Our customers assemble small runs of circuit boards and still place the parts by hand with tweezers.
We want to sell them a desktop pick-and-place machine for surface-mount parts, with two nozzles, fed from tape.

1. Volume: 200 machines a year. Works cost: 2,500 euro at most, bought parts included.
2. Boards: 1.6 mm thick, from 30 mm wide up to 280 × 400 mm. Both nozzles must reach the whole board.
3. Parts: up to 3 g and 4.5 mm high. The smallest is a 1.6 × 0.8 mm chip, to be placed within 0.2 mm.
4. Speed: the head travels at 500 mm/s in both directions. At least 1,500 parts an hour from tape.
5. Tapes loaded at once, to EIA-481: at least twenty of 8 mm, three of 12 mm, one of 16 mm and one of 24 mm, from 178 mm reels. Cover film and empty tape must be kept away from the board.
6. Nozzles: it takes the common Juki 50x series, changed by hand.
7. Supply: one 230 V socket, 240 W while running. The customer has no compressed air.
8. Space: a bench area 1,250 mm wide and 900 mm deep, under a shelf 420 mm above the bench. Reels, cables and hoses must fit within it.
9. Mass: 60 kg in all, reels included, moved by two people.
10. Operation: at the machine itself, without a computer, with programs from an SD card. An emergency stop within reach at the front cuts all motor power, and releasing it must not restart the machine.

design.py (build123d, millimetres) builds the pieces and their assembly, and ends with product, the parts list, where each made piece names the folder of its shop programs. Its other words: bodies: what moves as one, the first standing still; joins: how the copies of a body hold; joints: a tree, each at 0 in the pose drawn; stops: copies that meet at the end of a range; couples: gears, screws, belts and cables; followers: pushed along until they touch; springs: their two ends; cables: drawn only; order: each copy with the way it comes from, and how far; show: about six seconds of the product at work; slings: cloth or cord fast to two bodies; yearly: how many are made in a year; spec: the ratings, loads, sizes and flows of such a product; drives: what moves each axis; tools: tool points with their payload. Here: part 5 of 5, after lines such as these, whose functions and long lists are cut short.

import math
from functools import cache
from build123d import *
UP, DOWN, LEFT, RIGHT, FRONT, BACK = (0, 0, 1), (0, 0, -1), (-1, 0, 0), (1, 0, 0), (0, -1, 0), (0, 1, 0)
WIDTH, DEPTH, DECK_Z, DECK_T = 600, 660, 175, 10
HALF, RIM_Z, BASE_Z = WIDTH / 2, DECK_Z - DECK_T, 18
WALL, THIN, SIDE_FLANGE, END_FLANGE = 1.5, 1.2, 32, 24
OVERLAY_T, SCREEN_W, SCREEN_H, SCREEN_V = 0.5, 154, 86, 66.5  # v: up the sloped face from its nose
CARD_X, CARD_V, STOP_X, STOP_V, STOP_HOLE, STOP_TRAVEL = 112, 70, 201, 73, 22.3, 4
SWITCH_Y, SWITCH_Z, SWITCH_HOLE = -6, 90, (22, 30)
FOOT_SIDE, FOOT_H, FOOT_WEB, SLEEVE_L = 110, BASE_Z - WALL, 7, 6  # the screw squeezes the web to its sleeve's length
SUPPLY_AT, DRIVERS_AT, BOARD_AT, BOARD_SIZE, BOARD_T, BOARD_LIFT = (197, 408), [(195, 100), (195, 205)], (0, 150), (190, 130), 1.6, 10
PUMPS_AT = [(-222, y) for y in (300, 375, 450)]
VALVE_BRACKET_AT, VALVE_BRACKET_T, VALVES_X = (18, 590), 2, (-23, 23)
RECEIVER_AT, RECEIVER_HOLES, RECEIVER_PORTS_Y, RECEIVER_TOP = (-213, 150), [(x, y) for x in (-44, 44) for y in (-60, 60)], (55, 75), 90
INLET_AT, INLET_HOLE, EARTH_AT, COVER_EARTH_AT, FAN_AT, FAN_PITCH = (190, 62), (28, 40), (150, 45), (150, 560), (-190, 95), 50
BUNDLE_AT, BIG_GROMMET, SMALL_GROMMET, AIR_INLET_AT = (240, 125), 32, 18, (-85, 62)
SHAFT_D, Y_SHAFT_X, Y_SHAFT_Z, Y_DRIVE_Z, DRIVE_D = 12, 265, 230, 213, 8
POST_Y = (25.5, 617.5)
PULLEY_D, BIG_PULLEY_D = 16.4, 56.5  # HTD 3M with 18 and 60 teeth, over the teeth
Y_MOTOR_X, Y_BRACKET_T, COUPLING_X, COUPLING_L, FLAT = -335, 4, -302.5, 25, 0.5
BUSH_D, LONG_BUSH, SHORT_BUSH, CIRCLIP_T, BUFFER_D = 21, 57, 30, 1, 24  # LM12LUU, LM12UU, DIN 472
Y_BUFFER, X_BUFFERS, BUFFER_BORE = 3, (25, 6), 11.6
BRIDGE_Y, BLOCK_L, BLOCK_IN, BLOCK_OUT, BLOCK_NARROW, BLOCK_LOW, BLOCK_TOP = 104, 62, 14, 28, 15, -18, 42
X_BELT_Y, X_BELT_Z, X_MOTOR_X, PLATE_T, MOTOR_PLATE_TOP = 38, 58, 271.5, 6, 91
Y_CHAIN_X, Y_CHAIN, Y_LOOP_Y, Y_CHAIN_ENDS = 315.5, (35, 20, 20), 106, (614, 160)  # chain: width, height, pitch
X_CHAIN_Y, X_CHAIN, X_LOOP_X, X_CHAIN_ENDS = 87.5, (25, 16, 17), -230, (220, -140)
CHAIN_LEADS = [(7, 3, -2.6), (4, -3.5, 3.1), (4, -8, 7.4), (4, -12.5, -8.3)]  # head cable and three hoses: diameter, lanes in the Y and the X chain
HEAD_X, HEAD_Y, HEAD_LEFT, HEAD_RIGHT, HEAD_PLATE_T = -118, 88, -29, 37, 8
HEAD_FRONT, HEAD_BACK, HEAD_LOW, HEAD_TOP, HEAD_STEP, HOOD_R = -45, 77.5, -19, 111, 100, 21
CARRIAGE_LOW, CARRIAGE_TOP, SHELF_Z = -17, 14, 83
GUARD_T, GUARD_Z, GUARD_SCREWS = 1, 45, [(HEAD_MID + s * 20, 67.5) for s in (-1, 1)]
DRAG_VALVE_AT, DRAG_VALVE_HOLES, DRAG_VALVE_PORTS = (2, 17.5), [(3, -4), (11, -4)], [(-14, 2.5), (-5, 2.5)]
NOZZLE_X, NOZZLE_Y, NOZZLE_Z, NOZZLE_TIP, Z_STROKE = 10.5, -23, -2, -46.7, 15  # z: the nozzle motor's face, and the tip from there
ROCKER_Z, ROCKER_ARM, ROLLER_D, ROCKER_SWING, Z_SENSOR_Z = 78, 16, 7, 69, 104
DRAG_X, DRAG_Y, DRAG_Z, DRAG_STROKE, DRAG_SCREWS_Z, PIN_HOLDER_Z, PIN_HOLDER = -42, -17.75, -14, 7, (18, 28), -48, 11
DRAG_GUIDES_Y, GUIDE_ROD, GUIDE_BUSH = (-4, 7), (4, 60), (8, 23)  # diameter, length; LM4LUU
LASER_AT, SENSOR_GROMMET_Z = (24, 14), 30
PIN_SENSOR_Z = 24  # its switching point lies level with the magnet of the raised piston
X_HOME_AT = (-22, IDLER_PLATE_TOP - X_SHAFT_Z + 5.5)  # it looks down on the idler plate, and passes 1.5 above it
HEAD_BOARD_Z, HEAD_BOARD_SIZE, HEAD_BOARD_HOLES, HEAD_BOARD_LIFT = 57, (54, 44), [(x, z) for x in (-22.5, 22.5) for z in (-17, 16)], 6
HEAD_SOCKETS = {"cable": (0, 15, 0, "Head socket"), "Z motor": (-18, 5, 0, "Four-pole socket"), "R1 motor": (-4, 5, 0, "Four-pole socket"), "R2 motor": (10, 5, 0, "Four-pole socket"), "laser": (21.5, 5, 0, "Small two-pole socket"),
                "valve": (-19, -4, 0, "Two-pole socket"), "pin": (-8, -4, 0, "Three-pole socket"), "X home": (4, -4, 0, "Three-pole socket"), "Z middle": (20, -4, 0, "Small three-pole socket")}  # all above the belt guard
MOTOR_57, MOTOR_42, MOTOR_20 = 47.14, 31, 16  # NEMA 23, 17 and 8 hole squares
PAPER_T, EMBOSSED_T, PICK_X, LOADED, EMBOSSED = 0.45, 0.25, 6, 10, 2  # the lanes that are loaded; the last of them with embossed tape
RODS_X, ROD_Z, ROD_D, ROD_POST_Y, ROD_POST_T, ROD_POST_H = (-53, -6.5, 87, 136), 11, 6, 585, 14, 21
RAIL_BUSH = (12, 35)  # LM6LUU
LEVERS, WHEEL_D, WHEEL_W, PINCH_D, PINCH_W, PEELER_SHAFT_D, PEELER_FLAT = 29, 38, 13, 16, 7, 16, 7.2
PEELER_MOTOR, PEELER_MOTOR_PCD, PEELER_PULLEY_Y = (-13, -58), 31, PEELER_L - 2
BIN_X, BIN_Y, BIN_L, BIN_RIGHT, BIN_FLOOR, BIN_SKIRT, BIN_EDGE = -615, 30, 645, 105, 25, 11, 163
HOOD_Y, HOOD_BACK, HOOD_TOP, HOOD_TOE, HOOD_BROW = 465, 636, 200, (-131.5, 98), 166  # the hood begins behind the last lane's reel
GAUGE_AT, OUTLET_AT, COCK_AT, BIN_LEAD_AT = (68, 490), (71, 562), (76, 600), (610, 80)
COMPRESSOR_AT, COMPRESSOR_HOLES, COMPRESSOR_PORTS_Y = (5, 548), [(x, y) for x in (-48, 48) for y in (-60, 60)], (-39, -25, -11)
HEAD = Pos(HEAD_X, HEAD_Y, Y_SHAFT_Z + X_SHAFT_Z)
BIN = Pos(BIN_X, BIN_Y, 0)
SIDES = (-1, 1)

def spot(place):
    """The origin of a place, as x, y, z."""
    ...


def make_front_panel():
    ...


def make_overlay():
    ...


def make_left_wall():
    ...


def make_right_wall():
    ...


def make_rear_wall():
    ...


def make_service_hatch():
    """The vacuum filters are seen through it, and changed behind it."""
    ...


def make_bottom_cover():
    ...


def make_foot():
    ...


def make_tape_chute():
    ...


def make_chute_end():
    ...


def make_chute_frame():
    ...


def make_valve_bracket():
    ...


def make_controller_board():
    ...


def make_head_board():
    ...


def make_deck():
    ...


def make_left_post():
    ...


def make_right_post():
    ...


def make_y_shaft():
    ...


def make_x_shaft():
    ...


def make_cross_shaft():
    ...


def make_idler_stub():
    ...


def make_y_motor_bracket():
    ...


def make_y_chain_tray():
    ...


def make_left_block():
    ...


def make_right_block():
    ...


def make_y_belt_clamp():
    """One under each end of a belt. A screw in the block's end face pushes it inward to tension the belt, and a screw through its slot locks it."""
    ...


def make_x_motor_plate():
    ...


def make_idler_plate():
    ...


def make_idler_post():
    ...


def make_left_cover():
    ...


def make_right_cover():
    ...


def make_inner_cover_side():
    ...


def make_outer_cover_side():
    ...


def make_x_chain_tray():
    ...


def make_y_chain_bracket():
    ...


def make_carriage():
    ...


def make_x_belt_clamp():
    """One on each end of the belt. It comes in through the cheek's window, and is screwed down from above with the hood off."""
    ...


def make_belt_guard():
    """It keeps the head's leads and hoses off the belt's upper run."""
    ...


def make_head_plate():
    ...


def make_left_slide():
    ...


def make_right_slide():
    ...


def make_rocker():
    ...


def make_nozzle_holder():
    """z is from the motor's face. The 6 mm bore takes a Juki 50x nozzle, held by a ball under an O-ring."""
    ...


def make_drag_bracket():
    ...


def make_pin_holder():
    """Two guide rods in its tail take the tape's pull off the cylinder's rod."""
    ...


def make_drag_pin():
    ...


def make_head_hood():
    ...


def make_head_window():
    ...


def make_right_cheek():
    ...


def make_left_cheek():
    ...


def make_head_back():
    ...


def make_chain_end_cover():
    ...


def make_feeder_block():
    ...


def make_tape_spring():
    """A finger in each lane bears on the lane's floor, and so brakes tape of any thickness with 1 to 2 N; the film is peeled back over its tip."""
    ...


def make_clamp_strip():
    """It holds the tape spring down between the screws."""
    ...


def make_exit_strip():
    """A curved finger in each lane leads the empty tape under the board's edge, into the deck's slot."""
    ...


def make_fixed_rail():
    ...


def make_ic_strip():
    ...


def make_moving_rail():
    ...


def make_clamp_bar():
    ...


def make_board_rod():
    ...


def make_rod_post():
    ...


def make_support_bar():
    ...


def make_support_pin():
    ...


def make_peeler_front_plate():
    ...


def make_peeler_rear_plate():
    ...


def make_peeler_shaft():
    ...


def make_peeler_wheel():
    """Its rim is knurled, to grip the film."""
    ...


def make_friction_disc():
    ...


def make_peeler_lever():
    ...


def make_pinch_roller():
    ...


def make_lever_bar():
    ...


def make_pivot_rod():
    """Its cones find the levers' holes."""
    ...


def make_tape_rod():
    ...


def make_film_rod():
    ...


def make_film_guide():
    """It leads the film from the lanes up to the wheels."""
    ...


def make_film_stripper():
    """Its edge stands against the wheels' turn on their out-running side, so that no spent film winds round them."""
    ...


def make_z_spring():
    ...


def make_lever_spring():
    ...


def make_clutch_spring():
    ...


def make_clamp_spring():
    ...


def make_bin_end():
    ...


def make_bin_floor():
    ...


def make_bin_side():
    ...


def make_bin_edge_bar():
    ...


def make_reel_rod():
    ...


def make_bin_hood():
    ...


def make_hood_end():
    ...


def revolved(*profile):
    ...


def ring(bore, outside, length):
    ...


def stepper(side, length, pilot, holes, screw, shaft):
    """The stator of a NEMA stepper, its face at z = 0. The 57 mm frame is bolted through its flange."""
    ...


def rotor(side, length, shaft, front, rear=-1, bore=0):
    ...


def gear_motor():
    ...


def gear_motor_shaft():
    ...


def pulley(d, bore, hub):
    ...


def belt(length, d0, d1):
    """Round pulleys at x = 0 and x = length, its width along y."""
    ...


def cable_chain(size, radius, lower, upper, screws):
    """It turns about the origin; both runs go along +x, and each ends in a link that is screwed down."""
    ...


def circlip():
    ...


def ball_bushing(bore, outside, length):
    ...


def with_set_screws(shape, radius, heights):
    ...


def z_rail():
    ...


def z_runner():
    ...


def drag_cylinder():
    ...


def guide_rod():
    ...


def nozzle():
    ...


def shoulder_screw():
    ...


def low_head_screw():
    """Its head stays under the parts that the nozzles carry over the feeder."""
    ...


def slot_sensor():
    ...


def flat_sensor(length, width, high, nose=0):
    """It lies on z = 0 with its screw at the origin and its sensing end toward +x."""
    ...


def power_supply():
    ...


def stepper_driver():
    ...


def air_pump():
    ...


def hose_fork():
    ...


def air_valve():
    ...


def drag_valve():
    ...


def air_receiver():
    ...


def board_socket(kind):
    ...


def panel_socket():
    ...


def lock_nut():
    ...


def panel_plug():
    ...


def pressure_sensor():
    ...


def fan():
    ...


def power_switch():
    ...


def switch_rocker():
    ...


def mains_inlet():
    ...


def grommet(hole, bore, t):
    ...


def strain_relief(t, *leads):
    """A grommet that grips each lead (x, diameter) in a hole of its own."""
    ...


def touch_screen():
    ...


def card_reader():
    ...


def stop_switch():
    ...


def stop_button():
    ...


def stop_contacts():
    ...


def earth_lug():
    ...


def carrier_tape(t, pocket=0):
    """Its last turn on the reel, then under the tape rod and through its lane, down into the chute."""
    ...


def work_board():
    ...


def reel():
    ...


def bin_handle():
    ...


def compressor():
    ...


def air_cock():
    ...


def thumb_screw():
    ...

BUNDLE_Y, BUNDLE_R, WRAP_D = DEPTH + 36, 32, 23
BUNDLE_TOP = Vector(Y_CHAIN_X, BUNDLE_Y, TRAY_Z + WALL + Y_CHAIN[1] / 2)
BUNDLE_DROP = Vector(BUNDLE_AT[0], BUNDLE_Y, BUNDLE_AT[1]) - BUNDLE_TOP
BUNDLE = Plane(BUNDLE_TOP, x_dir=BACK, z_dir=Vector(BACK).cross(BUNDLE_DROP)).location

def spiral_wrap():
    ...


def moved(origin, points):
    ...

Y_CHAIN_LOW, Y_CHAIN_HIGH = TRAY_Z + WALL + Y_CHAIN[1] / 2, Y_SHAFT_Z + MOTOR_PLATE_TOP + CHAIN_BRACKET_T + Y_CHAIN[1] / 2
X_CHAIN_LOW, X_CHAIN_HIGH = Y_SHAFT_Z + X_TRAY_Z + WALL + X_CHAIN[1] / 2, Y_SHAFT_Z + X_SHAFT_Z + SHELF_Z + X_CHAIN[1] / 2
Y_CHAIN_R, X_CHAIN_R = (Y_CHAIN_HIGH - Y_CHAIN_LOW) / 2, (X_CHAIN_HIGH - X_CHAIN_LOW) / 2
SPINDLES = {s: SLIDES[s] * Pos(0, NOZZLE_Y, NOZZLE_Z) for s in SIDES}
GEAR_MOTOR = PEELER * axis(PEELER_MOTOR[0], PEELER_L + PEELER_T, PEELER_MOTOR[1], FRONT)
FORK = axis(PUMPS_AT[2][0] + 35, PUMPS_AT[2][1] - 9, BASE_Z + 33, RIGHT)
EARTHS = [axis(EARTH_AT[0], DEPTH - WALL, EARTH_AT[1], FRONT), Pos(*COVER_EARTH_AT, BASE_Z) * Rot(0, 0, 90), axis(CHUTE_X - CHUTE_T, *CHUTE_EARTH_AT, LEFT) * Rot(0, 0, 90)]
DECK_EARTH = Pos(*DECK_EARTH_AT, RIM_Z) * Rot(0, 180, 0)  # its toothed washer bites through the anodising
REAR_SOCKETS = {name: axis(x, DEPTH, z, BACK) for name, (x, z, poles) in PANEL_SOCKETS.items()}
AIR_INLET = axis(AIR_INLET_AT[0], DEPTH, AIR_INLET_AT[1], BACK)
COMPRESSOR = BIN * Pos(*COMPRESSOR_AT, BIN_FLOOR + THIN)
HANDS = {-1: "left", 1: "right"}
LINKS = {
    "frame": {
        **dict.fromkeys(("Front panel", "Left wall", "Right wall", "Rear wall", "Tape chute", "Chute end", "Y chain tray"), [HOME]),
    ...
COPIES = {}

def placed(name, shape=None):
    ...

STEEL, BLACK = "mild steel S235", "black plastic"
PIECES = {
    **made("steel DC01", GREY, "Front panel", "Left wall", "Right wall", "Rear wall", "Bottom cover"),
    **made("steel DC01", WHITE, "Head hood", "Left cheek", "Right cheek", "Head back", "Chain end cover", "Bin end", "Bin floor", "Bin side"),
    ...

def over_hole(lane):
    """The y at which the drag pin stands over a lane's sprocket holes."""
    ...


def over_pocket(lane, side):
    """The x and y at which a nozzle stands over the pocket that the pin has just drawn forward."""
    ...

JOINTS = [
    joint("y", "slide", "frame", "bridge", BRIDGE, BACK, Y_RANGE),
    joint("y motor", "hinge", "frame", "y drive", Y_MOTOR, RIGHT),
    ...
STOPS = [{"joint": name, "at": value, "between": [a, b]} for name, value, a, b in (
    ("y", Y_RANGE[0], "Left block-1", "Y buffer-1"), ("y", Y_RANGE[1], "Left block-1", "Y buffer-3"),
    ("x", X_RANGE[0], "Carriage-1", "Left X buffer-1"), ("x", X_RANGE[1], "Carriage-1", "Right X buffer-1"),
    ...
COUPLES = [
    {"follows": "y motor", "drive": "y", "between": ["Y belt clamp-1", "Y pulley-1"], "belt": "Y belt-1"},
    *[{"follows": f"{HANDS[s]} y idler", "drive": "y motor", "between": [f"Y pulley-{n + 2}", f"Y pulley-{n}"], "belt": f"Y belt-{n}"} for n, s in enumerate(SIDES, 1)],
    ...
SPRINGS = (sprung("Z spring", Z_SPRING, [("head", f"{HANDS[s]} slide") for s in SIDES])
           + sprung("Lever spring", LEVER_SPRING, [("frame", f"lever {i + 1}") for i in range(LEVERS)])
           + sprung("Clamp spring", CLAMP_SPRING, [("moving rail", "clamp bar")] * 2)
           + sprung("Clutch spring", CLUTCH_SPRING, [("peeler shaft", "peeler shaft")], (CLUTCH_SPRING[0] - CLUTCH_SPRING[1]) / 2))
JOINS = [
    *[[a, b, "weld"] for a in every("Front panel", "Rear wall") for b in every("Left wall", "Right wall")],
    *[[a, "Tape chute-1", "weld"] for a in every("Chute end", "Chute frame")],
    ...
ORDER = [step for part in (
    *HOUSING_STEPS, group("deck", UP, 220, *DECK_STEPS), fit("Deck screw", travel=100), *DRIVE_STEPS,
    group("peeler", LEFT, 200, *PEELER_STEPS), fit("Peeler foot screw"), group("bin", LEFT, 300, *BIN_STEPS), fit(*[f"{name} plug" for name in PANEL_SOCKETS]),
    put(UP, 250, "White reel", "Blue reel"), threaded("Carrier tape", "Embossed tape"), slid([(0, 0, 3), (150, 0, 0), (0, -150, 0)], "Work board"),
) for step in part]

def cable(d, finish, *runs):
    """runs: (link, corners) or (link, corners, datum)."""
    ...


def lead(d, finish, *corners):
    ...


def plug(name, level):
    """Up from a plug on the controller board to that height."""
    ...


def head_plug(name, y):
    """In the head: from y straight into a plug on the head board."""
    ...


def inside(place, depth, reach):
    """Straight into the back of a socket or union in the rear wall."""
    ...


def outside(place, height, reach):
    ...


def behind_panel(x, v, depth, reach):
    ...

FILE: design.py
def wrapped(u, w):
    """Out through the big grommet and the spiral wrap, at u, w from the wrap's middle."""
    a, b, c = u - 14, BUNDLE_DROP.length + u, BUNDLE_R - 14
    return [spot(BUNDLE * Pos(x, y, w)) for x, y in ((-90, b), (a - 5, b), (u, b - c), (u, c - u), (a - 5, -u), (-56, -u))]


def chain_loop(fixed, moving, middle, radius, way):
    """Two stations in a chain's bend, which bulges along way."""
    k, way, up = math.sqrt(0.5), Vector(way), Vector(UP)
    return [(link, [p, p + (up - way * s) * 0.1]) for link, s in ((fixed, -1), (moving, 1)) for p in [Vector(middle) + (way + up * s) * radius * k]]


def to_bridge(start, lane, bundle):
    """From start in the base through the Y chain. lane: across the chain; bundle: the place in the wrap."""
    x = Y_CHAIN_X + lane
    return [("frame", [*start, *wrapped(*bundle)]), ("frame", [(x, Y_CHAIN_ENDS[0] - 16, Y_CHAIN_LOW), (x, Y_LOOP_Y, Y_CHAIN_LOW)]),
            *chain_loop("frame", "bridge", (x, Y_LOOP_Y, Y_CHAIN_LOW + Y_CHAIN_R), Y_CHAIN_R, FRONT)]


def to_head(start, bundle, lanes):
    """On from the Y chain, under the X motor and through the X chain."""
    d, y_lane, x_lane = lanes
    x, y = Y_CHAIN_X + y_lane, BRIDGE_Y + X_CHAIN_Y + x_lane
    return [*to_bridge(start, y_lane, bundle),
            ("bridge", [(x, Y_LOOP_Y, Y_CHAIN_HIGH), (x, y, Y_CHAIN_HIGH), (x, y, X_CHAIN_LOW), (X_LOOP_X, y, X_CHAIN_LOW)]),
            *chain_loop("bridge", "head", (X_LOOP_X, y, X_CHAIN_LOW + X_CHAIN_R), X_CHAIN_R, LEFT)]


def in_head(lanes, *corners):
    y, z = BRIDGE_Y + X_CHAIN_Y + lanes[2] - HEAD_Y, SHELF_Z + X_CHAIN[1] / 2
    return "head", [(X_LOOP_X - HEAD_X, y, z), (corners[0][0], y, z), *corners], HEAD


def cable_tie(d=1, tail=10):
    """Round the leads where they drop from the Y chain into the X chain; a round cord."""
    middle, stations = Vector(Y_CHAIN_X, BRIDGE_Y + X_CHAIN_Y, (Y_CHAIN_HIGH + X_CHAIN_LOW) / 2), []
    for angle in range(-30, 301, 30):
        out = Vector(RIGHT).rotate(Axis.Z, angle)
        size, x, y = max(CHAIN_LEADS, key=lambda lanes: out.dot(Vector(*lanes[1:])) + lanes[0] / 2)
        stations.append((middle + Vector(x, y) + out * (size + d) / 2, Vector(UP).cross(out)))
    last, way = stations[-1]
    stations.append((last + way * tail, way))
    return {"d": d, "finish": BLACK, "through": [["bridge", [round(v, 1) for v in p], [round(v, 3) for v in way]] for p, way in stations]}


SHEATH, WIRE_RED, WIRE_EARTH, HOSE, AIR_HOSE = "black rubber", "red plastic", "#9bc31c plastic", "white plastic", "#2f8fdc plastic"
INLET_Y, SWITCH_X, TERMINALS_Y, TERMINALS_Z, DRIVER_Z = DEPTH - 40, HALF - 22, SUPPLY_AT[1] - 104, BASE_Z + 14, BASE_Z + 28
X_DRIVER_Y, Y_DRIVER_Y = (y + 43 for x, y in DRIVERS_AT)
VALVE_Y, VALVE_AT = VALVE_BRACKET_AT[1], [VALVE_BRACKET_AT[0] + x for x in VALVES_X]
BARB_Y, BARB_Z, PUMP_BARB_X, PUMP_BARB_Z = VALVE_Y - 34, BASE_Z + 46, PUMPS_AT[0][0] + 43, BASE_Z + 33
RECEIVER_OUT, RECEIVER_IN = ((RECEIVER_AT[0], RECEIVER_AT[1] + y) for y in RECEIVER_PORTS_Y)
COVER_LUG, CHUTE_LUG, DECK_LUG = (spot(place * Pos(0, 17, 2.2)) for place in (EARTHS[1], EARTHS[2], DECK_EARTH * Pos(0, 0, 0.5)))
BIN_WAY_Y, BIN_WAY_Z = BIN_Y + BIN_LEAD_AT[0], BIN_LEAD_AT[1]

MAINS = [
    *[lead(2.4, colour, (INLET_AT[0] + k * 7, INLET_Y, 66), (INLET_AT[0] + k * 7, 560 - k * 3, 66), (264 - k * 2, 560 - k * 3, 66), (264 - k * 2, 40, 66),
           (250, SWITCH_Y - k * 5, 66), (250, SWITCH_Y - k * 5, SWITCH_Z - 8), (SWITCH_X, SWITCH_Y - k * 5, SWITCH_Z - 8)) for k, colour in zip(SIDES, ("brown plastic", "blue plastic"))],
    *[lead(2.4, colour, (SWITCH_X, SWITCH_Y - k * 5, SWITCH_Z + 8), (242, SWITCH_Y - k * 5, SWITCH_Z + 8), (242, SWITCH_Y - k * 5, 74 + k * 2), (234 + k * 5, 280, 74 + k * 2),
           (234 + k * 5, 280, TERMINALS_Z), (234 + k * 5, TERMINALS_Y, TERMINALS_Z)) for k, colour in zip(SIDES, ("brown plastic", "blue plastic"))],
    lead(2.4, WIRE_EARTH, (INLET_AT[0], INLET_Y, 74), (INLET_AT[0], 600, 74), (EARTH_AT[0], 600, 85), (EARTH_AT[0], DEPTH - 3.7, 85), (EARTH_AT[0], DEPTH - 3.7, EARTH_AT[1] + 17)),
    lead(2.4, WIRE_EARTH, (EARTH_AT[0], DEPTH - 3.7, EARTH_AT[1] + 17), (EARTH_AT[0], DEPTH - 3.7, 78), (115, 620, 60), (115, COVER_EARTH_AT[1], 24), COVER_LUG),
    lead(2.4, WIRE_EARTH, COVER_LUG, (120, COVER_EARTH_AT[1], 24), (120, 500, 56), (219, 284, 56), (219, 284, TERMINALS_Z), (219, TERMINALS_Y, TERMINALS_Z)),
    lead(2.4, WIRE_EARTH, CHUTE_LUG, (CHUTE_LUG[0], 548, CHUTE_LUG[2]), (-100, 548, 92), (80, 548, 92), (105, COVER_EARTH_AT[1], 24), COVER_LUG),
    lead(2.4, WIRE_EARTH, DECK_LUG, (DECK_LUG[0], 628, DECK_LUG[2] - 3), (125, 640, 120), (EARTH_AT[0], DEPTH - 3.7, 95), (EARTH_AT[0], DEPTH - 3.7, EARTH_AT[1] + 17)),
]

BASE_LEADS = [
    lead(5, WIRE_RED, (175, TERMINALS_Y, TERMINALS_Z), (175, 272, TERMINALS_Z), (175, 272, 64), *plug("supply", 64)[::-1]),
    *[lead(4, finish, *plug(name, level), (x, y, level), (x, y, DRIVER_Z)) for name, finish, level, x, y in (
        ("X power", WIRE_RED, 60, 203, X_DRIVER_Y), ("X steps", SHEATH, 66, 167, X_DRIVER_Y), ("Y power", WIRE_RED, 60, 203, Y_DRIVER_Y), ("Y steps", SHEATH, 70, 167, Y_DRIVER_Y))],
    lead(4, SHEATH, *behind_panel(-20, SCREEN_V, 18, 45), *plug("screen", 60)[::-1]),
    lead(4, SHEATH, *behind_panel(CARD_X, CARD_V, 38, 25), *plug("card", 62)[::-1]),
    lead(3, SHEATH, *behind_panel(STOP_X, STOP_V, 46, 16), (150, 50, 62), *plug("stop", 62)[::-1]),
    lead(3, SHEATH, (FAN_AT[0] + 20, DEPTH - 9, FAN_AT[1] - 30), (FAN_AT[0] + 20, DEPTH - 9, 40), (-128, 600, 24), (-128, 540, 24), (-128, 520, 24), (-120, 240, 60), *plug("fan", 60)[::-1]),
    *[lead(3, SHEATH, (x - 30, y, BASE_Z + 39), (x - 30, y, 70), (-165, y, 70), (-110, y - 30, 70), *plug(f"pump {n}", 70)[::-1]) for n, (x, y) in enumerate(PUMPS_AT, 1)],
    *[lead(3, SHEATH, (x, VALVE_Y - 26, BASE_Z + 12), (x, 530, BASE_Z + 12), *plug(f"valve {n}", 52)[::-1]) for n, x in enumerate(VALVE_AT, 1)],
    *[lead(3, SHEATH, (x, VALVE_Y - 27, BASE_Z + 62), *plug(f"pressure {n}", BASE_Z + 62)[::-1]) for n, x in enumerate(VALVE_AT, 1)],
    cable(2.5, "#e2622b plastic", ("frame", [*plug("Y home", 76), (200, 550, 76), *wrapped(-0.5, 0)[:-1], (Y_CHAIN_X, POST_Y[1] + 16, BUNDLE_TOP.Z), (247, POST_Y[1] + 16, BUNDLE_TOP.Z - 4),
                                             (247, POST_Y[1] + 4, Y_SHAFT_Z)])),
    lead(5, SHEATH, (225, Y_DRIVER_Y, DRIVER_Z), (225, Y_DRIVER_Y, 80), (-100, 420, 78), (-200, 420, 78), *inside(REAR_SOCKETS["Y motor"], 14, 86)),
    lead(3.5, SHEATH, *plug("peeler", 62), (-160, 200, 62), (-162, 250, 110), (-242, 330, 120), *inside(REAR_SOCKETS["Peeler"], 14, 86)),
    lead(4, SHEATH, *plug("compressor", 62), *inside(REAR_SOCKETS["Compressor"], 14, 86)),
]

OUTER_LEADS = [
    lead(5, SHEATH, *outside(REAR_SOCKETS["Y motor"], 36, 18), (Y_MOTOR_X - 65, DEPTH + 54, Y_DRIVE_Z), (Y_MOTOR_X - 65, POST_Y[1] + 28.5, Y_DRIVE_Z)),
    lead(3.5, SHEATH, *outside(REAR_SOCKETS["Peeler"], 36, 26), (-440, DEPTH + 62, 170), (-440, 576, 170), *[spot(GEAR_MOTOR * Pos(x, 0, -43)) for x in (-40, -17)]),
    lead(4, SHEATH, *outside(REAR_SOCKETS["Compressor"], 36, 15), (-465, DEPTH + 51, BIN_WAY_Z), (-465, BIN_WAY_Y - 2.5, BIN_WAY_Z), (BIN_X + 56, BIN_WAY_Y - 2.5, BIN_WAY_Z),
         *[spot(COMPRESSOR * Pos(x, 52, 92)) for x in (51, 15)]),
    lead(4, AIR_HOSE, *outside(AIR_INLET, 9, 48), (-471, DEPTH + 57, BIN_WAY_Z), (-471, BIN_WAY_Y + 2.5, BIN_WAY_Z), (BIN_X + 76, BIN_WAY_Y + 2.5, BIN_WAY_Z), (BIN_X + 76, BIN_WAY_Y + 2.5, 115),
         *[spot(BIN * Pos(COCK_AT[0], COCK_AT[1] + 2.5, z)) for z in (150, HOOD_TOP - 20)]),
]

BASE_HOSES = [
    *[lead(4, HOSE, (PUMP_BARB_X, y + 9, PUMP_BARB_Z), (-110, y + 9, PUMP_BARB_Z), (x - 5, 500, BARB_Z), (x - 5, BARB_Y, BARB_Z)) for (a, y), x in zip(PUMPS_AT, VALVE_AT)],
    *[lead(4, HOSE, spot(FORK * Pos(-s * 4.5, 0, 24)), spot(FORK * Pos(-s * 4.5, 0, 87)), (x + 5, 520, BARB_Z), (x + 5, BARB_Y, BARB_Z)) for s, x in zip(SIDES, VALVE_AT)],
    lead(4, AIR_HOSE, (*RECEIVER_IN, BASE_Z + RECEIVER_TOP), (*RECEIVER_IN, 130), (RECEIVER_AT[0], 560, 130), *inside(AIR_INLET, 20, 30)),
    *[lead(4, AIR_HOSE, *[spot(COMPRESSOR * Pos(x, y, 103)) for x in (54, 70)], *[spot(BIN * Pos(*end, z)) for z in (160, HOOD_TOP - 20)])
      for y, end in zip(COMPRESSOR_PORTS_Y, (GAUGE_AT, OUTLET_AT, (COCK_AT[0], COCK_AT[1] - 2.5)))],
]

SWIVEL_TOP, VALVE_BARB_Z = NOZZLE_Z + 46, CARRIAGE_TOP + 17
VALVE_OUT, VALVE_IN = moved(DRAG_VALVE_AT, DRAG_VALVE_PORTS)
MOVING_LEADS = [
    cable(5, SHEATH, *to_bridge([(225, X_DRIVER_Y, DRIVER_Z), (225, X_DRIVER_Y, 72), (210, 270, 80), (236, 550, 80)], 10.5, (-4.5, -5)),
          ("bridge", [(Y_CHAIN_X + 10.5, Y_LOOP_Y, Y_CHAIN_HIGH), (Y_CHAIN_X + 10.5, 207, Y_CHAIN_HIGH), *[(x, 207, Y_SHAFT_Z + X_BELT_Z) for x in (Y_CHAIN_X + 10.5, X_MOTOR_X + 28.5)]])),
    cable(7, SHEATH, *to_head([*plug("head", 68), (110, 480, 68), (215, 548, 68)], (-4.5, 3.5), CHAIN_LEADS[0]), in_head(CHAIN_LEADS[0], (0, 75, 91)),
          ("head", [(0, 60.5, 80), (0, 60, HEAD_BOARD_Z + HEAD_SOCKETS["cable"][1] + 3.7)], HEAD)),
    cable(4, HOSE, *to_head([(VALVE_AT[0], VALVE_Y - 13, BASE_Z + 108), (VALVE_AT[0], VALVE_Y - 13, 152), (200, 560, 152)], (3, 6), CHAIN_LEADS[1]),
          in_head(CHAIN_LEADS[1], (14, 76, 91), (25, 50, 88), (25, -20, 88), (-NOZZLE_X, NOZZLE_Y, 88), (-NOZZLE_X, NOZZLE_Y, 75)),
          ("left slide", [(-NOZZLE_X, NOZZLE_Y, SWIVEL_TOP + 2), (-NOZZLE_X, NOZZLE_Y, SWIVEL_TOP)], HEAD)),
    cable(4, HOSE, *to_head([(VALVE_AT[1], VALVE_Y - 13, BASE_Z + 108), (VALVE_AT[1], VALVE_Y - 13, 146), (200, 566, 146)], (4.5, 1), CHAIN_LEADS[2]),
          in_head(CHAIN_LEADS[2], (18.5, 76, 91), (31, 50, 86), (33, -8, 86), (NOZZLE_X, NOZZLE_Y, 82), (NOZZLE_X, NOZZLE_Y, 68)),
          ("right slide", [(NOZZLE_X, NOZZLE_Y, SWIVEL_TOP + 2), (NOZZLE_X, NOZZLE_Y, SWIVEL_TOP)], HEAD)),
    cable(4, AIR_HOSE, *to_head([(*RECEIVER_OUT, BASE_Z + RECEIVER_TOP), (*RECEIVER_OUT, 142), (-190, 240, 142), (-190, 540, 142), (150, 540, 125), (200, 572, 120)], (3, -4.5), CHAIN_LEADS[3]),
          in_head(CHAIN_LEADS[3], (-8, 76, 91), (-24.5, 50, 88), (-24.5, 38, 50), (*VALVE_IN, 50), (*VALVE_IN, VALVE_BARB_Z))),
]

HEAD_LEADS = [
    cable(4, AIR_HOSE, ("head", [(*VALVE_OUT, VALVE_BARB_Z), (*VALVE_OUT, 46), (DRAG_X, 14, 46), (DRAG_X, DRAG_Y, 46), (DRAG_X, DRAG_Y, DRAG_Z + 33)], HEAD)),
    cable(2.5, SHEATH, ("head", head_plug("Z motor", HEAD_PLATE_T + 34), HEAD)),
    *[cable(2.5, SHEATH, (f"{HANDS[s]} slide", [(s * NOZZLE_X, NOZZLE_Y - 10, 20), (s * NOZZLE_X, NOZZLE_Y - 17, 20), (s * NOZZLE_X, NOZZLE_Y - 17, 28)], HEAD),
            ("head", [(s * 4 + 10, NOZZLE_Y - 16, 58), (s * 4 + 10, NOZZLE_Y - 16, 68 - s * 2), (30, -28, 68 - s * 2), (30, 48, 68 - s * 2), *head_plug(name, 49 + s * 3)], HEAD))
      for s, name in zip(SIDES, ("R1 motor", "R2 motor"))],
    cable(2.5, SHEATH, ("head", [(DRAG_X, -11.2, PIN_SENSOR_Z + 4), (DRAG_X, -11.2, 41), (-35, 24, 41), (-12, 34, 43), *head_plug("pin", 46)], HEAD)),
    cable(2.5, SHEATH, ("head", [(DRAG_VALVE_AT[0] - 14, DRAG_VALVE_AT[1] + 7.5, 20), (-19, 37, 22), (-19, 43, 38), *head_plug("valve", 44)], HEAD)),
    cable(2.5, SHEATH, ("head", [(X_HOME_AT[0] + 4, HEAD_BACK + WALL + 4, X_HOME_AT[1]), (0, 88, X_HOME_AT[1]), (0, 88, SENSOR_GROMMET_Z), (0, 66, SENSOR_GROMMET_Z),
                                 (20, 66, GUARD_Z + 3), (20, 47, GUARD_Z + 3), *head_plug("X home", 47)], HEAD)),
    cable(2.5, SHEATH, ("head", [(3.2, -6, Z_SENSOR_Z), (30, -3, Z_SENSOR_Z), (30, -3, 76), (34.5, 20, 76), (34.5, 44, 56), *head_plug("Z middle", 52)], HEAD)),
    cable(2.5, SHEATH, ("head", [(LASER_AT[0], LASER_AT[1] - 7, CARRIAGE_LOW - 6), (33, -6, CARRIAGE_LOW - 6), (33, -6, 58), (25, 20, 58), (25, 44, 59), *head_plug("laser", 55)], HEAD)),
]


if __name__ == "__main__":
    assembly = Compound(children=[
        *placed("Front panel", make_front_panel()),  # Front panel
        *placed("Left wall", make_left_wall()),  # Left wall
        *placed("Right wall", make_right_wall()),  # Right wall
        *placed("Rear wall", make_rear_wall()),  # Rear wall
        *placed("Tape chute", make_tape_chute()),  # Tape chute
        *placed("Chute end", make_chute_end()),  # Chute end
        *placed("Y chain tray", make_y_chain_tray()),  # Y chain tray
        *placed("Chute frame", make_chute_frame()),  # Chute frame
        *placed("Overlay", make_overlay()),  # Overlay
        *placed("Bottom cover", make_bottom_cover()),  # Bottom cover
        *placed("Foot", make_foot()),  # Foot
        *placed("Foot nut"),  # Foot nut
        *placed("Foot sleeve", revolved((6.4, 0), (9, 0), (9, SLEEVE_L), (13, SLEEVE_L), (13, SLEEVE_L + 1.5), (6.4, SLEEVE_L + 1.5))),  # Foot sleeve
        *placed("Foot screw"),  # Foot screw
        *placed("Deck nut"),  # Deck nut
        *placed("Cover nut"),  # Cover nut
        *placed("Cover screw"),  # Cover screw
        *placed("Cover stud"),  # Cover stud
        *placed("Panel stud"),  # Panel stud
        *placed("Panel nut"),  # Panel nut
        *placed("Touch screen", touch_screen()),  # Touch screen
        *placed("Card reader", card_reader()),  # Card reader
        *placed("Stop legend", ring(STOP_HOLE, 60, 1)),  # Stop legend
        *placed("Stop switch", stop_switch()),  # Stop switch
        *placed("Stop contacts", stop_contacts()),  # Stop contacts
        *placed("Power switch", power_switch()),  # Power switch
        *placed("Switch rocker", switch_rocker()),  # Switch rocker
        *placed("Mains inlet", mains_inlet()),  # Mains inlet
        *placed("Earth stud"),  # Earth stud
        *placed("Earth lug", earth_lug()),  # Earth lug
        *placed("Toothed washer", ring(4.3, 8, 0.5)),  # Toothed washer
        *placed("Earth nut"),  # Earth nut
        *placed("Deck earth screw"),  # Deck earth screw
        *placed("Fan", fan()),  # Fan
        *placed("Fan stud"),  # Fan stud
        *placed("Fan nut"),  # Fan nut
        *placed("Bundle grommet", grommet(BIG_GROMMET, WRAP_D - 0.6, WALL)),  # Bundle grommet
        *placed("Y motor socket", panel_socket()),  # Y motor socket
        *placed("Y motor plug", panel_plug()),  # Y motor plug
        *placed("Peeler socket", panel_socket()),  # Peeler socket
        *placed("Peeler plug", panel_plug()),  # Peeler plug
        *placed("Compressor socket", panel_socket()),  # Compressor socket
        *placed("Compressor plug", panel_plug()),  # Compressor plug
        *placed("Socket nut", lock_nut()),  # Socket nut
        *placed("Air inlet", revolved((2.5, -20), (12, -20), (12, 0), (17, 0), (17, 5), (9, 5), (9, 9), (2.5, 9))),  # Air inlet
        *placed("Inlet nut"),  # Inlet nut
        *placed("Service hatch", make_service_hatch()),  # Service hatch
        *placed("Hatch nut"),  # Hatch nut
        *placed("Hatch screw"),  # Hatch screw
        *placed("Spiral wrap", spiral_wrap()),  # Spiral wrap
        *placed("Power supply", power_supply()),  # Power supply
        *placed("Supply screw"),  # Supply screw
        *placed("Stepper driver", stepper_driver()),  # Stepper driver
        *placed("Vacuum pump", air_pump()),  # Vacuum pump
        *placed("Blow pump", air_pump()),  # Blow pump
        *placed("Hose fork", hose_fork()),  # Hose fork
        *placed("Air receiver", air_receiver()),  # Air receiver
        *placed("Chassis nut"),  # Chassis nut
        *placed("Chute nut"),  # Chute nut
        *placed("Chute screw"),  # Chute screw
        *placed("Controller board", make_controller_board()),  # Controller board
        *placed("Two-pole socket", board_socket("Two-pole socket")),  # Two-pole socket
        *placed("Three-pole socket", board_socket("Three-pole socket")),  # Three-pole socket
        *placed("Four-pole socket", board_socket("Four-pole socket")),  # Four-pole socket
        *placed("Five-pole socket", board_socket("Five-pole socket")),  # Five-pole socket
        *placed("Six-pole socket", board_socket("Six-pole socket")),  # Six-pole socket
        *placed("Small two-pole socket", board_socket("Small two-pole socket")),  # Small two-pole socket
        *placed("Small three-pole socket", board_socket("Small three-pole socket")),  # Small three-pole socket
        *placed("Power socket", board_socket("Power socket")),  # Power socket
        *placed("Head socket", board_socket("Head socket")),  # Head socket
        *placed("Supply terminal", board_socket("Supply terminal")),  # Supply terminal
        *placed("Board standoff"),  # Board standoff
        *placed("Board screw"),  # Board screw
        *placed("Valve bracket", make_valve_bracket()),  # Valve bracket
        *placed("Air valve", air_valve()),  # Air valve
        *placed("Valve screw"),  # Valve screw
        *placed("Valve nut"),  # Valve nut
        *placed("Pressure sensor", pressure_sensor()),  # Pressure sensor
        *placed("Vacuum filter", revolved((2.5, -5), (5, -5), (5, 0), (16, 0), (16, 28), (8, 28), (8, 34), (2.5, 34))),  # Vacuum filter
        *placed("Deck", make_deck()),  # Deck
        *placed("Fixed rail", make_fixed_rail()),  # Fixed rail
        *placed("IC strip", make_ic_strip()),  # IC strip
        *placed("Deck screw"),  # Deck screw
        *placed("Left post", make_left_post()),  # Left post
        *placed("Right post", make_right_post()),  # Right post
        *placed("Post screw"),  # Post screw
        *placed("Post dowel"),  # Post dowel
        *placed("Post clamp screw"),  # Post clamp screw
        *placed("Post bearing", revolved((10.6, 0), (16, 0), (16, 3.9), (18, 3.9), (18, 5), (10.6, 5))),  # Post bearing
        *placed("Y shaft", make_y_shaft()),  # Y shaft
        *placed("Y buffer", ring(BUFFER_BORE, BUFFER_D, Y_BUFFER)),  # Y buffer
        *placed("Y belt", belt(POST_Y[1] - POST_Y[0], PULLEY_D, PULLEY_D)),  # Y belt
        *placed("Y motor bracket", make_y_motor_bracket()),  # Y motor bracket
        *placed("Y bracket screw"),  # Y bracket screw
        *placed("Y motor", stepper(57, 76, 38.1, MOTOR_57, 4, DRIVE_D)),  # Y motor
        *placed("Y motor screw"),  # Y motor screw
        *placed("Y home sensor", flat_sensor(35, 8, 8, 20)),  # Y home sensor
        *placed("Y sensor screw"),  # Y sensor screw
        *placed("Tray screw"),  # Tray screw
        *placed("Y chain", cable_chain(Y_CHAIN, Y_CHAIN_R, *(y - Y_LOOP_Y for y in Y_CHAIN_ENDS), 8)),  # Y chain
        *placed("Y chain screw"),  # Y chain screw
        *placed("Chain nut"),  # Chain nut
        *placed("Feeder block", make_feeder_block()),  # Feeder block
        *placed("Feeder dowel"),  # Feeder dowel
        *placed("Feeder screw"),  # Feeder screw
        *placed("Tape spring", make_tape_spring()),  # Tape spring
        *placed("Clamp strip", make_clamp_strip()),  # Clamp strip
        *placed("Exit strip", make_exit_strip()),  # Exit strip
        *placed("Strip screw", low_head_screw()),  # Strip screw
        *placed("Rail screw"),  # Rail screw
        *placed("IC strip screw"),  # IC strip screw
        *placed("Board rod", make_board_rod()),  # Board rod
        *placed("Rod post", make_rod_post()),  # Rod post
        *placed("Rod post screw"),  # Rod post screw
        *placed("Rod set screw"),  # Rod set screw
        *placed("Peeler front plate", make_peeler_front_plate()),  # Peeler front plate
        *placed("Peeler rear plate", make_peeler_rear_plate()),  # Peeler rear plate
        *placed("Peeler foot screw"),  # Peeler foot screw
        *placed("Peeler bearing", revolved((12, -5.5), (22, -5.5), (22, 0), (25, 0), (25, 1.5), (12, 1.5))),  # Peeler bearing
        *placed("Lever bar", make_lever_bar()),  # Lever bar
        *placed("Pivot rod", make_pivot_rod()),  # Pivot rod
        *placed("Lever spring", make_lever_spring()),  # Lever spring
        *placed("Spring plug"),  # Spring plug
        *placed("Tape rod", make_tape_rod()),  # Tape rod
        *placed("Film stripper", make_film_stripper()),  # Film stripper
        *placed("Stripper screw"),  # Stripper screw
        *placed("Film rod", make_film_rod()),  # Film rod
        *placed("Film guide", make_film_guide()),  # Film guide
        *placed("Guide screw"),  # Guide screw
        *placed("Front tie screw"),  # Front tie screw
        *placed("Rear tie screw"),  # Rear tie screw
        *placed("Peeler motor", gear_motor()),  # Peeler motor
        *placed("Peeler motor screw"),  # Peeler motor screw
        *placed("Peeler belt", belt(math.hypot(*PEELER_MOTOR), BIG_PULLEY_D, PULLEY_D)),  # Peeler belt
        *placed("Carrier tape", carrier_tape(PAPER_T)),  # Carrier tape
        *placed("Embossed tape", carrier_tape(EMBOSSED_T, 1.3)),  # Embossed tape
        *placed("Bin floor", make_bin_floor()),  # Bin floor
        *placed("Bin hood", make_bin_hood()),  # Bin hood
        *placed("Bin end", make_bin_end()),  # Bin end
        *placed("Bin side", make_bin_side()),  # Bin side
        *placed("Bin edge bar", make_bin_edge_bar()),  # Bin edge bar
        *placed("Hood end", make_hood_end()),  # Hood end
        *placed("Edge bar screw"),  # Edge bar screw
        *placed("Bin side screw"),  # Bin side screw
        *placed("Bin hood screw"),  # Bin hood screw
        *placed("Reel rod", make_reel_rod()),  # Reel rod
        *placed("Reel rod screw"),  # Reel rod screw
        *placed("Bin foot", revolved((0, 0), (20, 0), (24, 4), (24, BIN_FLOOR), (5, BIN_FLOOR), (5, BIN_FLOOR + 8), (0, BIN_FLOOR + 8))),  # Bin foot
        *placed("Bin foot nut"),  # Bin foot nut
        *placed("Bin handle", bin_handle()),  # Bin handle
        *placed("Handle nut"),  # Handle nut
        *placed("Bin grommet", strain_relief(THIN, (2.5, 4), (-2.5, 4))),  # Bin grommet
        *placed("Compressor", compressor()),  # Compressor
        *placed("Compressor stud"),  # Compressor stud
        *placed("Compressor nut"),  # Compressor nut
        *placed("Pressure gauge", revolved((0, -20), (33, -20), (33, 0), (38, 0), (38, 7), (36, 8), (33, 8), (33, 6.5), (0, 6.5))),  # Pressure gauge
        *placed("Air outlet", revolved((5, -20), (12, -20), (12, 0), (18, 0), (18, 6), (14, 6), (14, 12), (17, 12), (17, 22), (5, 22))),  # Air outlet
        *placed("Air cock", air_cock()),  # Air cock
        *placed("Gauge nut", ring(33, 38, 4)),  # Gauge nut
        *placed("Fitting nut"),  # Fitting nut
        *placed("White reel", reel()),  # White reel
        *placed("Blue reel", reel()),  # Blue reel
        *placed("Stop button", stop_button()),  # Stop button
        *placed("Y rotor", rotor(57, 76, DRIVE_D, 20.5)),  # Y rotor
        *placed("Coupling", with_set_screws(ring(DRIVE_D, 20, COUPLING_L), 10, (6, COUPLING_L - 6))),  # Coupling
        *placed("Cross shaft", make_cross_shaft()),  # Cross shaft
        *placed("Post bearing race", ring(DRIVE_D, 10.6, 5)),  # Post bearing race
        *placed("Y pulley", pulley(PULLEY_D, DRIVE_D, 17)),  # Y pulley
        *placed("Y pulley screw"),  # Y pulley screw
        *placed("Bearing collar", with_set_screws(revolved((DRIVE_D, 0), (10.5, 0), (10.5, 1), (16, 1), (16, 7), (DRIVE_D, 7)), 8, (4,))),  # Bearing collar
        *placed("Bearing collar screw"),  # Bearing collar screw
        *placed("Coupling screw"),  # Coupling screw
        *placed("Idler stub", make_idler_stub()),  # Idler stub
        *placed("Left block", make_left_block()),  # Left block
        *placed("Right block", make_right_block()),  # Right block
        *placed("Y bushing", ball_bushing(SHAFT_D, BUSH_D, LONG_BUSH)),  # Y bushing
        *placed("Y circlip", circlip()),  # Y circlip
        *placed("Y belt clamp", make_y_belt_clamp()),  # Y belt clamp
        *placed("Y clamp screw"),  # Y clamp screw
        *placed("Y lock screw"),  # Y lock screw
        *placed("X shaft", make_x_shaft()),  # X shaft
        *placed("X shaft screw"),  # X shaft screw
        *placed("Left X buffer", ring(BUFFER_BORE, BUFFER_D, X_BUFFERS[0])),  # Left X buffer
        *placed("Right X buffer", ring(BUFFER_BORE, BUFFER_D, X_BUFFERS[1])),  # Right X buffer
        *placed("X motor plate", make_x_motor_plate()),  # X motor plate
        *placed("Idler plate", make_idler_plate()),  # Idler plate
        *placed("X chain tray", make_x_chain_tray()),  # X chain tray
        *placed("Plate screw"),  # Plate screw
        *placed("X motor", stepper(57, 56, 38.1, MOTOR_57, 4, DRIVE_D)),  # X motor
        *placed("X motor screw"),  # X motor screw
        *placed("Idler post", make_idler_post()),  # Idler post
        *placed("Idler post screw"),  # Idler post screw
        *placed("Idler post washer"),  # Idler post washer
        *placed("X tension screw"),  # X tension screw
        *placed("X idler race", ring(5, 10, 14)),  # X idler race
        *placed("X idler screw"),  # X idler screw
        *placed("X belt", belt(Y_SHAFT_X + X_MOTOR_X, PULLEY_D, PULLEY_D)),  # X belt
        *placed("Left cover", make_left_cover()),  # Left cover
        *placed("Right cover", make_right_cover()),  # Right cover
        *placed("Inner cover side", make_inner_cover_side()),  # Inner cover side
        *placed("Outer cover side", make_outer_cover_side()),  # Outer cover side
        *placed("Blue cover screw"),  # Blue cover screw
        *placed("Y chain bracket", make_y_chain_bracket()),  # Y chain bracket
        *placed("Chain bracket screw"),  # Chain bracket screw
        *placed("X chain", cable_chain(X_CHAIN, X_CHAIN_R, *(x - X_LOOP_X for x in X_CHAIN_ENDS), 6)),  # X chain
        *placed("X chain screw"),  # X chain screw
        *placed("X rotor", rotor(57, 56, DRIVE_D, 35)),  # X rotor
        *placed("X pulley", pulley(PULLEY_D, DRIVE_D, 17)),  # X pulley
        *placed("X pulley screw"),  # X pulley screw
        *placed("X idler", revolved((10, 0.5), (22, 0.5), (22, 1.5), (PULLEY_D, 1.5), (PULLEY_D, 12.5), (22, 12.5), (22, 13.5), (10, 13.5))),  # X idler
        *placed("Carriage", make_carriage()),  # Carriage
        *placed("Head plate", make_head_plate()),  # Head plate
        *placed("Head hood", make_head_hood()),  # Head hood
        *placed("Head back", make_head_back()),  # Head back
        *placed("Chain end cover", make_chain_end_cover()),  # Chain end cover
        *placed("Drag bracket", make_drag_bracket()),  # Drag bracket
        *placed("X bushing", ball_bushing(SHAFT_D, BUSH_D, SHORT_BUSH)),  # X bushing
        *placed("X circlip", circlip()),  # X circlip
        *placed("X belt clamp", make_x_belt_clamp()),  # X belt clamp
        *placed("X clamp screw"),  # X clamp screw
        *placed("Belt guard", make_belt_guard()),  # Belt guard
        *placed("Guard screw"),  # Guard screw
        *placed("Drag valve", drag_valve()),  # Drag valve
        *placed("Drag valve screw"),  # Drag valve screw
        *placed("Head plate screw"),  # Head plate screw
        *placed("Z motor", stepper(42, 34, 22, MOTOR_42, 3, 5)),  # Z motor
        *placed("Z motor screw"),  # Z motor screw
        *placed("Z rail", z_rail()),  # Z rail
        *placed("Z rail screw"),  # Z rail screw
        *placed("Z spring", make_z_spring()),  # Z spring
        *placed("Z stop screw"),  # Z stop screw
        *placed("Z stop nut"),  # Z stop nut
        *placed("Z middle sensor", slot_sensor()),  # Z middle sensor
        *placed("Z sensor screw"),  # Z sensor screw
        *placed("Laser pointer", revolved((0, -29), (9, -29), (14, -25), (14, 0), (4, 0), (4, 6), (0, 6))),  # Laser pointer
        *placed("Left cheek", make_left_cheek()),  # Left cheek
        *placed("Right cheek", make_right_cheek()),  # Right cheek
        *placed("Cheek screw"),  # Cheek screw
        *placed("Head window", make_head_window()),  # Head window
        *placed("Hood screw"),  # Hood screw
        *placed("Head back screw"),  # Head back screw
        *placed("End cover screw"),  # End cover screw
        *placed("End cover nut"),  # End cover nut
        *placed("X sensor nut"),  # X sensor nut
        *placed("Head board", make_head_board()),  # Head board
        *placed("Head standoff"),  # Head standoff
        *placed("Head board screw"),  # Head board screw
        *placed("Sensor grommet", grommet(7, 3.5, WALL)),  # Sensor grommet
        *placed("X home sensor", flat_sensor(45, 8, 8)),  # X home sensor
        *placed("X sensor screw"),  # X sensor screw
        *placed("Drag bracket screw"),  # Drag bracket screw
        *placed("Drag cylinder", drag_cylinder()),  # Drag cylinder
        *placed("Guide bushing", ball_bushing(GUIDE_ROD[0] + 0.04, *GUIDE_BUSH)),  # Guide bushing
        *placed("Pin sensor", flat_sensor(34, 6, 2.5)),  # Pin sensor
        *placed("Pin sensor screw"),  # Pin sensor screw
        *placed("Z rotor", rotor(42, 34, 5, 15.5)),  # Z rotor
        *placed("Rocker", make_rocker()),  # Rocker
        *placed("Rocker screw"),  # Rocker screw
        *placed("Rocker roller", revolved((0, -5.5), (3, -5.5), (3, 0), (4.5, 0), (4.5, 0.5), (ROLLER_D, 0.5), (ROLLER_D, 4.5), (0, 4.5))),  # Rocker roller
        *placed("Left slide", make_left_slide()),  # Left slide
        *placed("Z runner", z_runner()),  # Z runner
        *placed("Runner screw"),  # Runner screw
        *placed("Nozzle motor", stepper(20, 30, 15, MOTOR_20, 2, 5)),  # Nozzle motor
        *placed("Nozzle motor screw"),  # Nozzle motor screw
        *placed("Right slide", make_right_slide()),  # Right slide
        *placed("Nozzle rotor", rotor(20, 30, 5, 14, 8, 2.5)),  # Nozzle rotor
        *placed("Swivel", revolved((5, 0), (9, 0), (9, 9), (7, 9), (7, 13), (2.5, 13), (2.5, 5), (5, 5))),  # Swivel
        *placed("Nozzle holder", make_nozzle_holder()),  # Nozzle holder
        *placed("Holder screw"),  # Holder screw
        *placed("Shaft seal"),  # Shaft seal
        *placed("Nozzle seal"),  # Nozzle seal
        *placed("Detent ball"),  # Detent ball
        *placed("Detent ring"),  # Detent ring
        *placed("Nozzle", nozzle()),  # Nozzle
        *placed("Nozzle collar", revolved((5, -38), (8, -38), (10, -36), (10, -31), (14, -31), (14, -29), (5, -29))),  # Nozzle collar
        *placed("Drag piston", revolved((0, -28), (3, -28), (3, 9), (5.95, 9), (5.95, 13), (0, 13))),  # Drag piston
        *placed("Rod nut"),  # Rod nut
        *placed("Pin holder", make_pin_holder()),  # Pin holder
        *placed("Guide rod", guide_rod()),  # Guide rod
        *placed("Drag pin", make_drag_pin()),  # Drag pin
        *placed("Pin screw"),  # Pin screw
        *placed("Peeler shaft", make_peeler_shaft()),  # Peeler shaft
        *placed("Peeler bearing race", revolved((8, -5.5), (12, -5.5), (12, 1.5), (8, 1.5))),  # Peeler bearing race
        *placed("Shaft washer"),  # Shaft washer
        *placed("Shaft screw"),  # Shaft screw
        *placed("Shaft collar", with_set_screws(ring(PEELER_SHAFT_D, 28, 6), 14, (3,))),  # Shaft collar
        *placed("Collar screw"),  # Collar screw
        *placed("Friction disc", make_friction_disc()),  # Friction disc
        *placed("Peeler wheel", make_peeler_wheel()),  # Peeler wheel
        *placed("Clutch spring", make_clutch_spring()),  # Clutch spring
        *placed("Peeler pulley", pulley(BIG_PULLEY_D, PEELER_SHAFT_D, 26)),  # Peeler pulley
        *placed("Peeler pulley screw"),  # Peeler pulley screw
        *placed("Peeler motor shaft", gear_motor_shaft()),  # Peeler motor shaft
        *placed("Peeler pinion", pulley(PULLEY_D, DRIVE_D, 17)),  # Peeler pinion
        *placed("Pinion screw"),  # Pinion screw
        *placed("Peeler lever", make_peeler_lever()),  # Peeler lever
        *placed("Roller pin"),  # Roller pin
        *placed("Pinch roller", make_pinch_roller()),  # Pinch roller
        *placed("Clamp bar", make_clamp_bar()),  # Clamp bar
        *placed("Thumb screw", thumb_screw()),  # Thumb screw
        *placed("Clamp spring", make_clamp_spring()),  # Clamp spring
        *placed("Moving rail", make_moving_rail()),  # Moving rail
        *placed("Rail bush", ball_bushing(ROD_D, *RAIL_BUSH)),  # Rail bush
        *placed("Clamp guide screw", shoulder_screw()),  # Clamp guide screw
        *placed("Work board", work_board()),  # Work board
        *placed("Support bar", make_support_bar()),  # Support bar
        *placed("Support pin", make_support_pin()),  # Support pin
    ])

product = {
    "name": "Desktop SMT pick-and-place machine",
    "yearly": 200,
    "pieces": PIECES,
    "bodies": {name: [copy for copies in COPIES.values() for copy, link, place in copies if link == name] for name in LINKS},
    "joins": JOINS,
    "joints": JOINTS,
    "stops": STOPS,
    "couples": COUPLES,
    "followers": [{"joint": f"{HANDS[s]} z", "between": [f"{HANDS[s].title()} slide-1", f"Rocker roller-{n}"], "toward": 1} for n, s in enumerate(SIDES, 1)],
    "springs": SPRINGS,
    "slings": [["Y chain-1", "frame", "bridge"], ["X chain-1", "bridge", "head"]],
    # rated: what the motor gives at that speed on 24 V, through its pulleys; the cylinder's at 3 bar, less its spring
    "drives": [
        {"joint": "y", "by": ["Y motor-1", "Y rotor-1"], "rated": 90, "peak": 210, "speed": 500},
        {"joint": "x", "by": ["X motor-1", "X rotor-1"], "rated": 70, "peak": 135, "speed": 500},
        {"joint": "z", "by": ["Z motor-1", "Z rotor-1"], "rated": 0.2, "peak": 0.3, "speed": 900},
        *[{"joint": f"{HANDS[s]} turn", "by": [f"Nozzle motor-{n}", f"Nozzle rotor-{n}"], "rated": 0.012, "peak": 0.018, "speed": 1440} for n, s in enumerate(SIDES, 1)],
        {"joint": "drag", "by": ["Drag cylinder-1", "Drag piston-1"], "rated": 5.5, "peak": 8, "speed": 230},
        {"joint": "peel", "by": ["Peeler motor-1", "Peeler motor shaft-1"], "rated": 1.9, "peak": 3.8, "speed": 144},
    ],
    "tools": [{"on": f"Nozzle-{n}", "at": list(spot(SPINDLES[s] * Pos(0, 0, NOZZLE_TIP))), "payload_kg": 0.003} for n, s in enumerate(SIDES, 1)],
    # 230 V: inlet (filter, fuse T4 A) > rocker switch (both poles) > power supply.
    # Earth: inlet > stud on the rear wall > deck, and > stud on the bottom cover > power supply and tape chute.
    # 24 V 14.6 A: power supply > controller board. All loads running take 8.6 A; a thermistor holds the compressor's start to 5.5 A, which makes 11.6 A.
    # Stop: relays K1 and K2 (16 A) lie in series before the drive rail, each coil behind an NC contact of its own. K1 charges the rail through 22 ohm,
    #   then K2 closes. The processor sees the stop and a welded contact, and closes them again only on a start from the screen.
    # Drive rail, 24 V, each branch with its own fuse: Y driver (2 A in, 3 A a phase) and X driver (1.6 A in, 2.8 A a phase), whose opto inputs get 5 V at 12 mA;
    #   three A4988 modules (0.7 A in) for Z (1.2 A) and both nozzle motors (0.6 A), through the 20-core head cable and the head board;
    #   MOSFETs for the peeler motor (0.5 A), three pumps (0.25 A each), two vacuum valves (0.1 A each), the drag valve (0.06 A) and the compressor (2.5 A).
    #   Through the head cable it also feeds the X home and pin sensors.
    # 24 V, unswitched: fan, Y home sensor, relay coils.
    # 5 V 2 A, from a step-down converter on the board: touch screen, vacuum sensors, Z middle sensor, laser, step inputs, gate buffer. 3.3 V: processor, card.
    # Y motor, peeler motor and compressor plug into the rear wall, and the bin's hose into a push-in union.
    # Air: a pump, valve, sensor and filter for each nozzle, and one blow pump with a fork to both valves;
    #   compressor (3 to 4 bar) > gauge, spare outlet, and cock > receiver (0.75 l) > drag valve on the head > drag cylinder.
    #   A stroke vents 0.7 ml, so the receiver lasts about 300 strokes between two starts of the compressor.
    "cables": MAINS + BASE_LEADS + OUTER_LEADS + BASE_HOSES + MOVING_LEADS + HEAD_LEADS + [cable_tie()],
    "order": ORDER,
    "show": [
        {"move": {"y": over_hole(0)}, "seconds": 0.3},
        {"move": {"drag": -DRAG_STROKE}, "seconds": 0.2},
        {"move": {"x": 4, "peel": -30}, "seconds": 0.3},
        {"move": {"drag": 0}, "seconds": 0.2},
        {"move": over_pocket(0, -1), "seconds": 0.3},
        {"move": {"z": -31}, "seconds": 0.2},
        {"move": {"z": 0}, "seconds": 0.2},
        {"move": {**over_pocket(LOADED - 1, 1), "peel": -90}, "seconds": 0.5},
        {"move": {"z": 31}, "seconds": 0.2},
        {"move": {"z": 0}, "seconds": 0.2},
        {"move": {"x": 70, "y": 45, "left turn": 180}, "seconds": 0.5},
        {"move": {"z": -42}, "seconds": 0.2},
        {"move": {"z": 0}, "seconds": 0.2},
        {"move": {"x": 25, "y": 10, "right turn": -180}, "seconds": 0.3},
        {"move": {"z": 42}, "seconds": 0.2},
        {"move": {"z": 0}, "seconds": 0.2},
        {"move": {"x": 290, "y": 380, "left turn": 0, "right turn": 0}, "seconds": 1.1},
        {"move": {"x": 0, "y": 0}, "seconds": 1.1},
    ],
    "spec": {
        "grams": 48000,  # an estimate, with compressor and reels
        "volts": 230,
        "watts": 240,
        "flows": [{"of": "air", "bar": 0.8, "bore": 2, "in": list(spot(SPINDLES[s] * Pos(0, 0, -30))), "out": list(spot(SPINDLES[s] * Pos(0, 0, 41)))} for s in SIDES],
    },
}
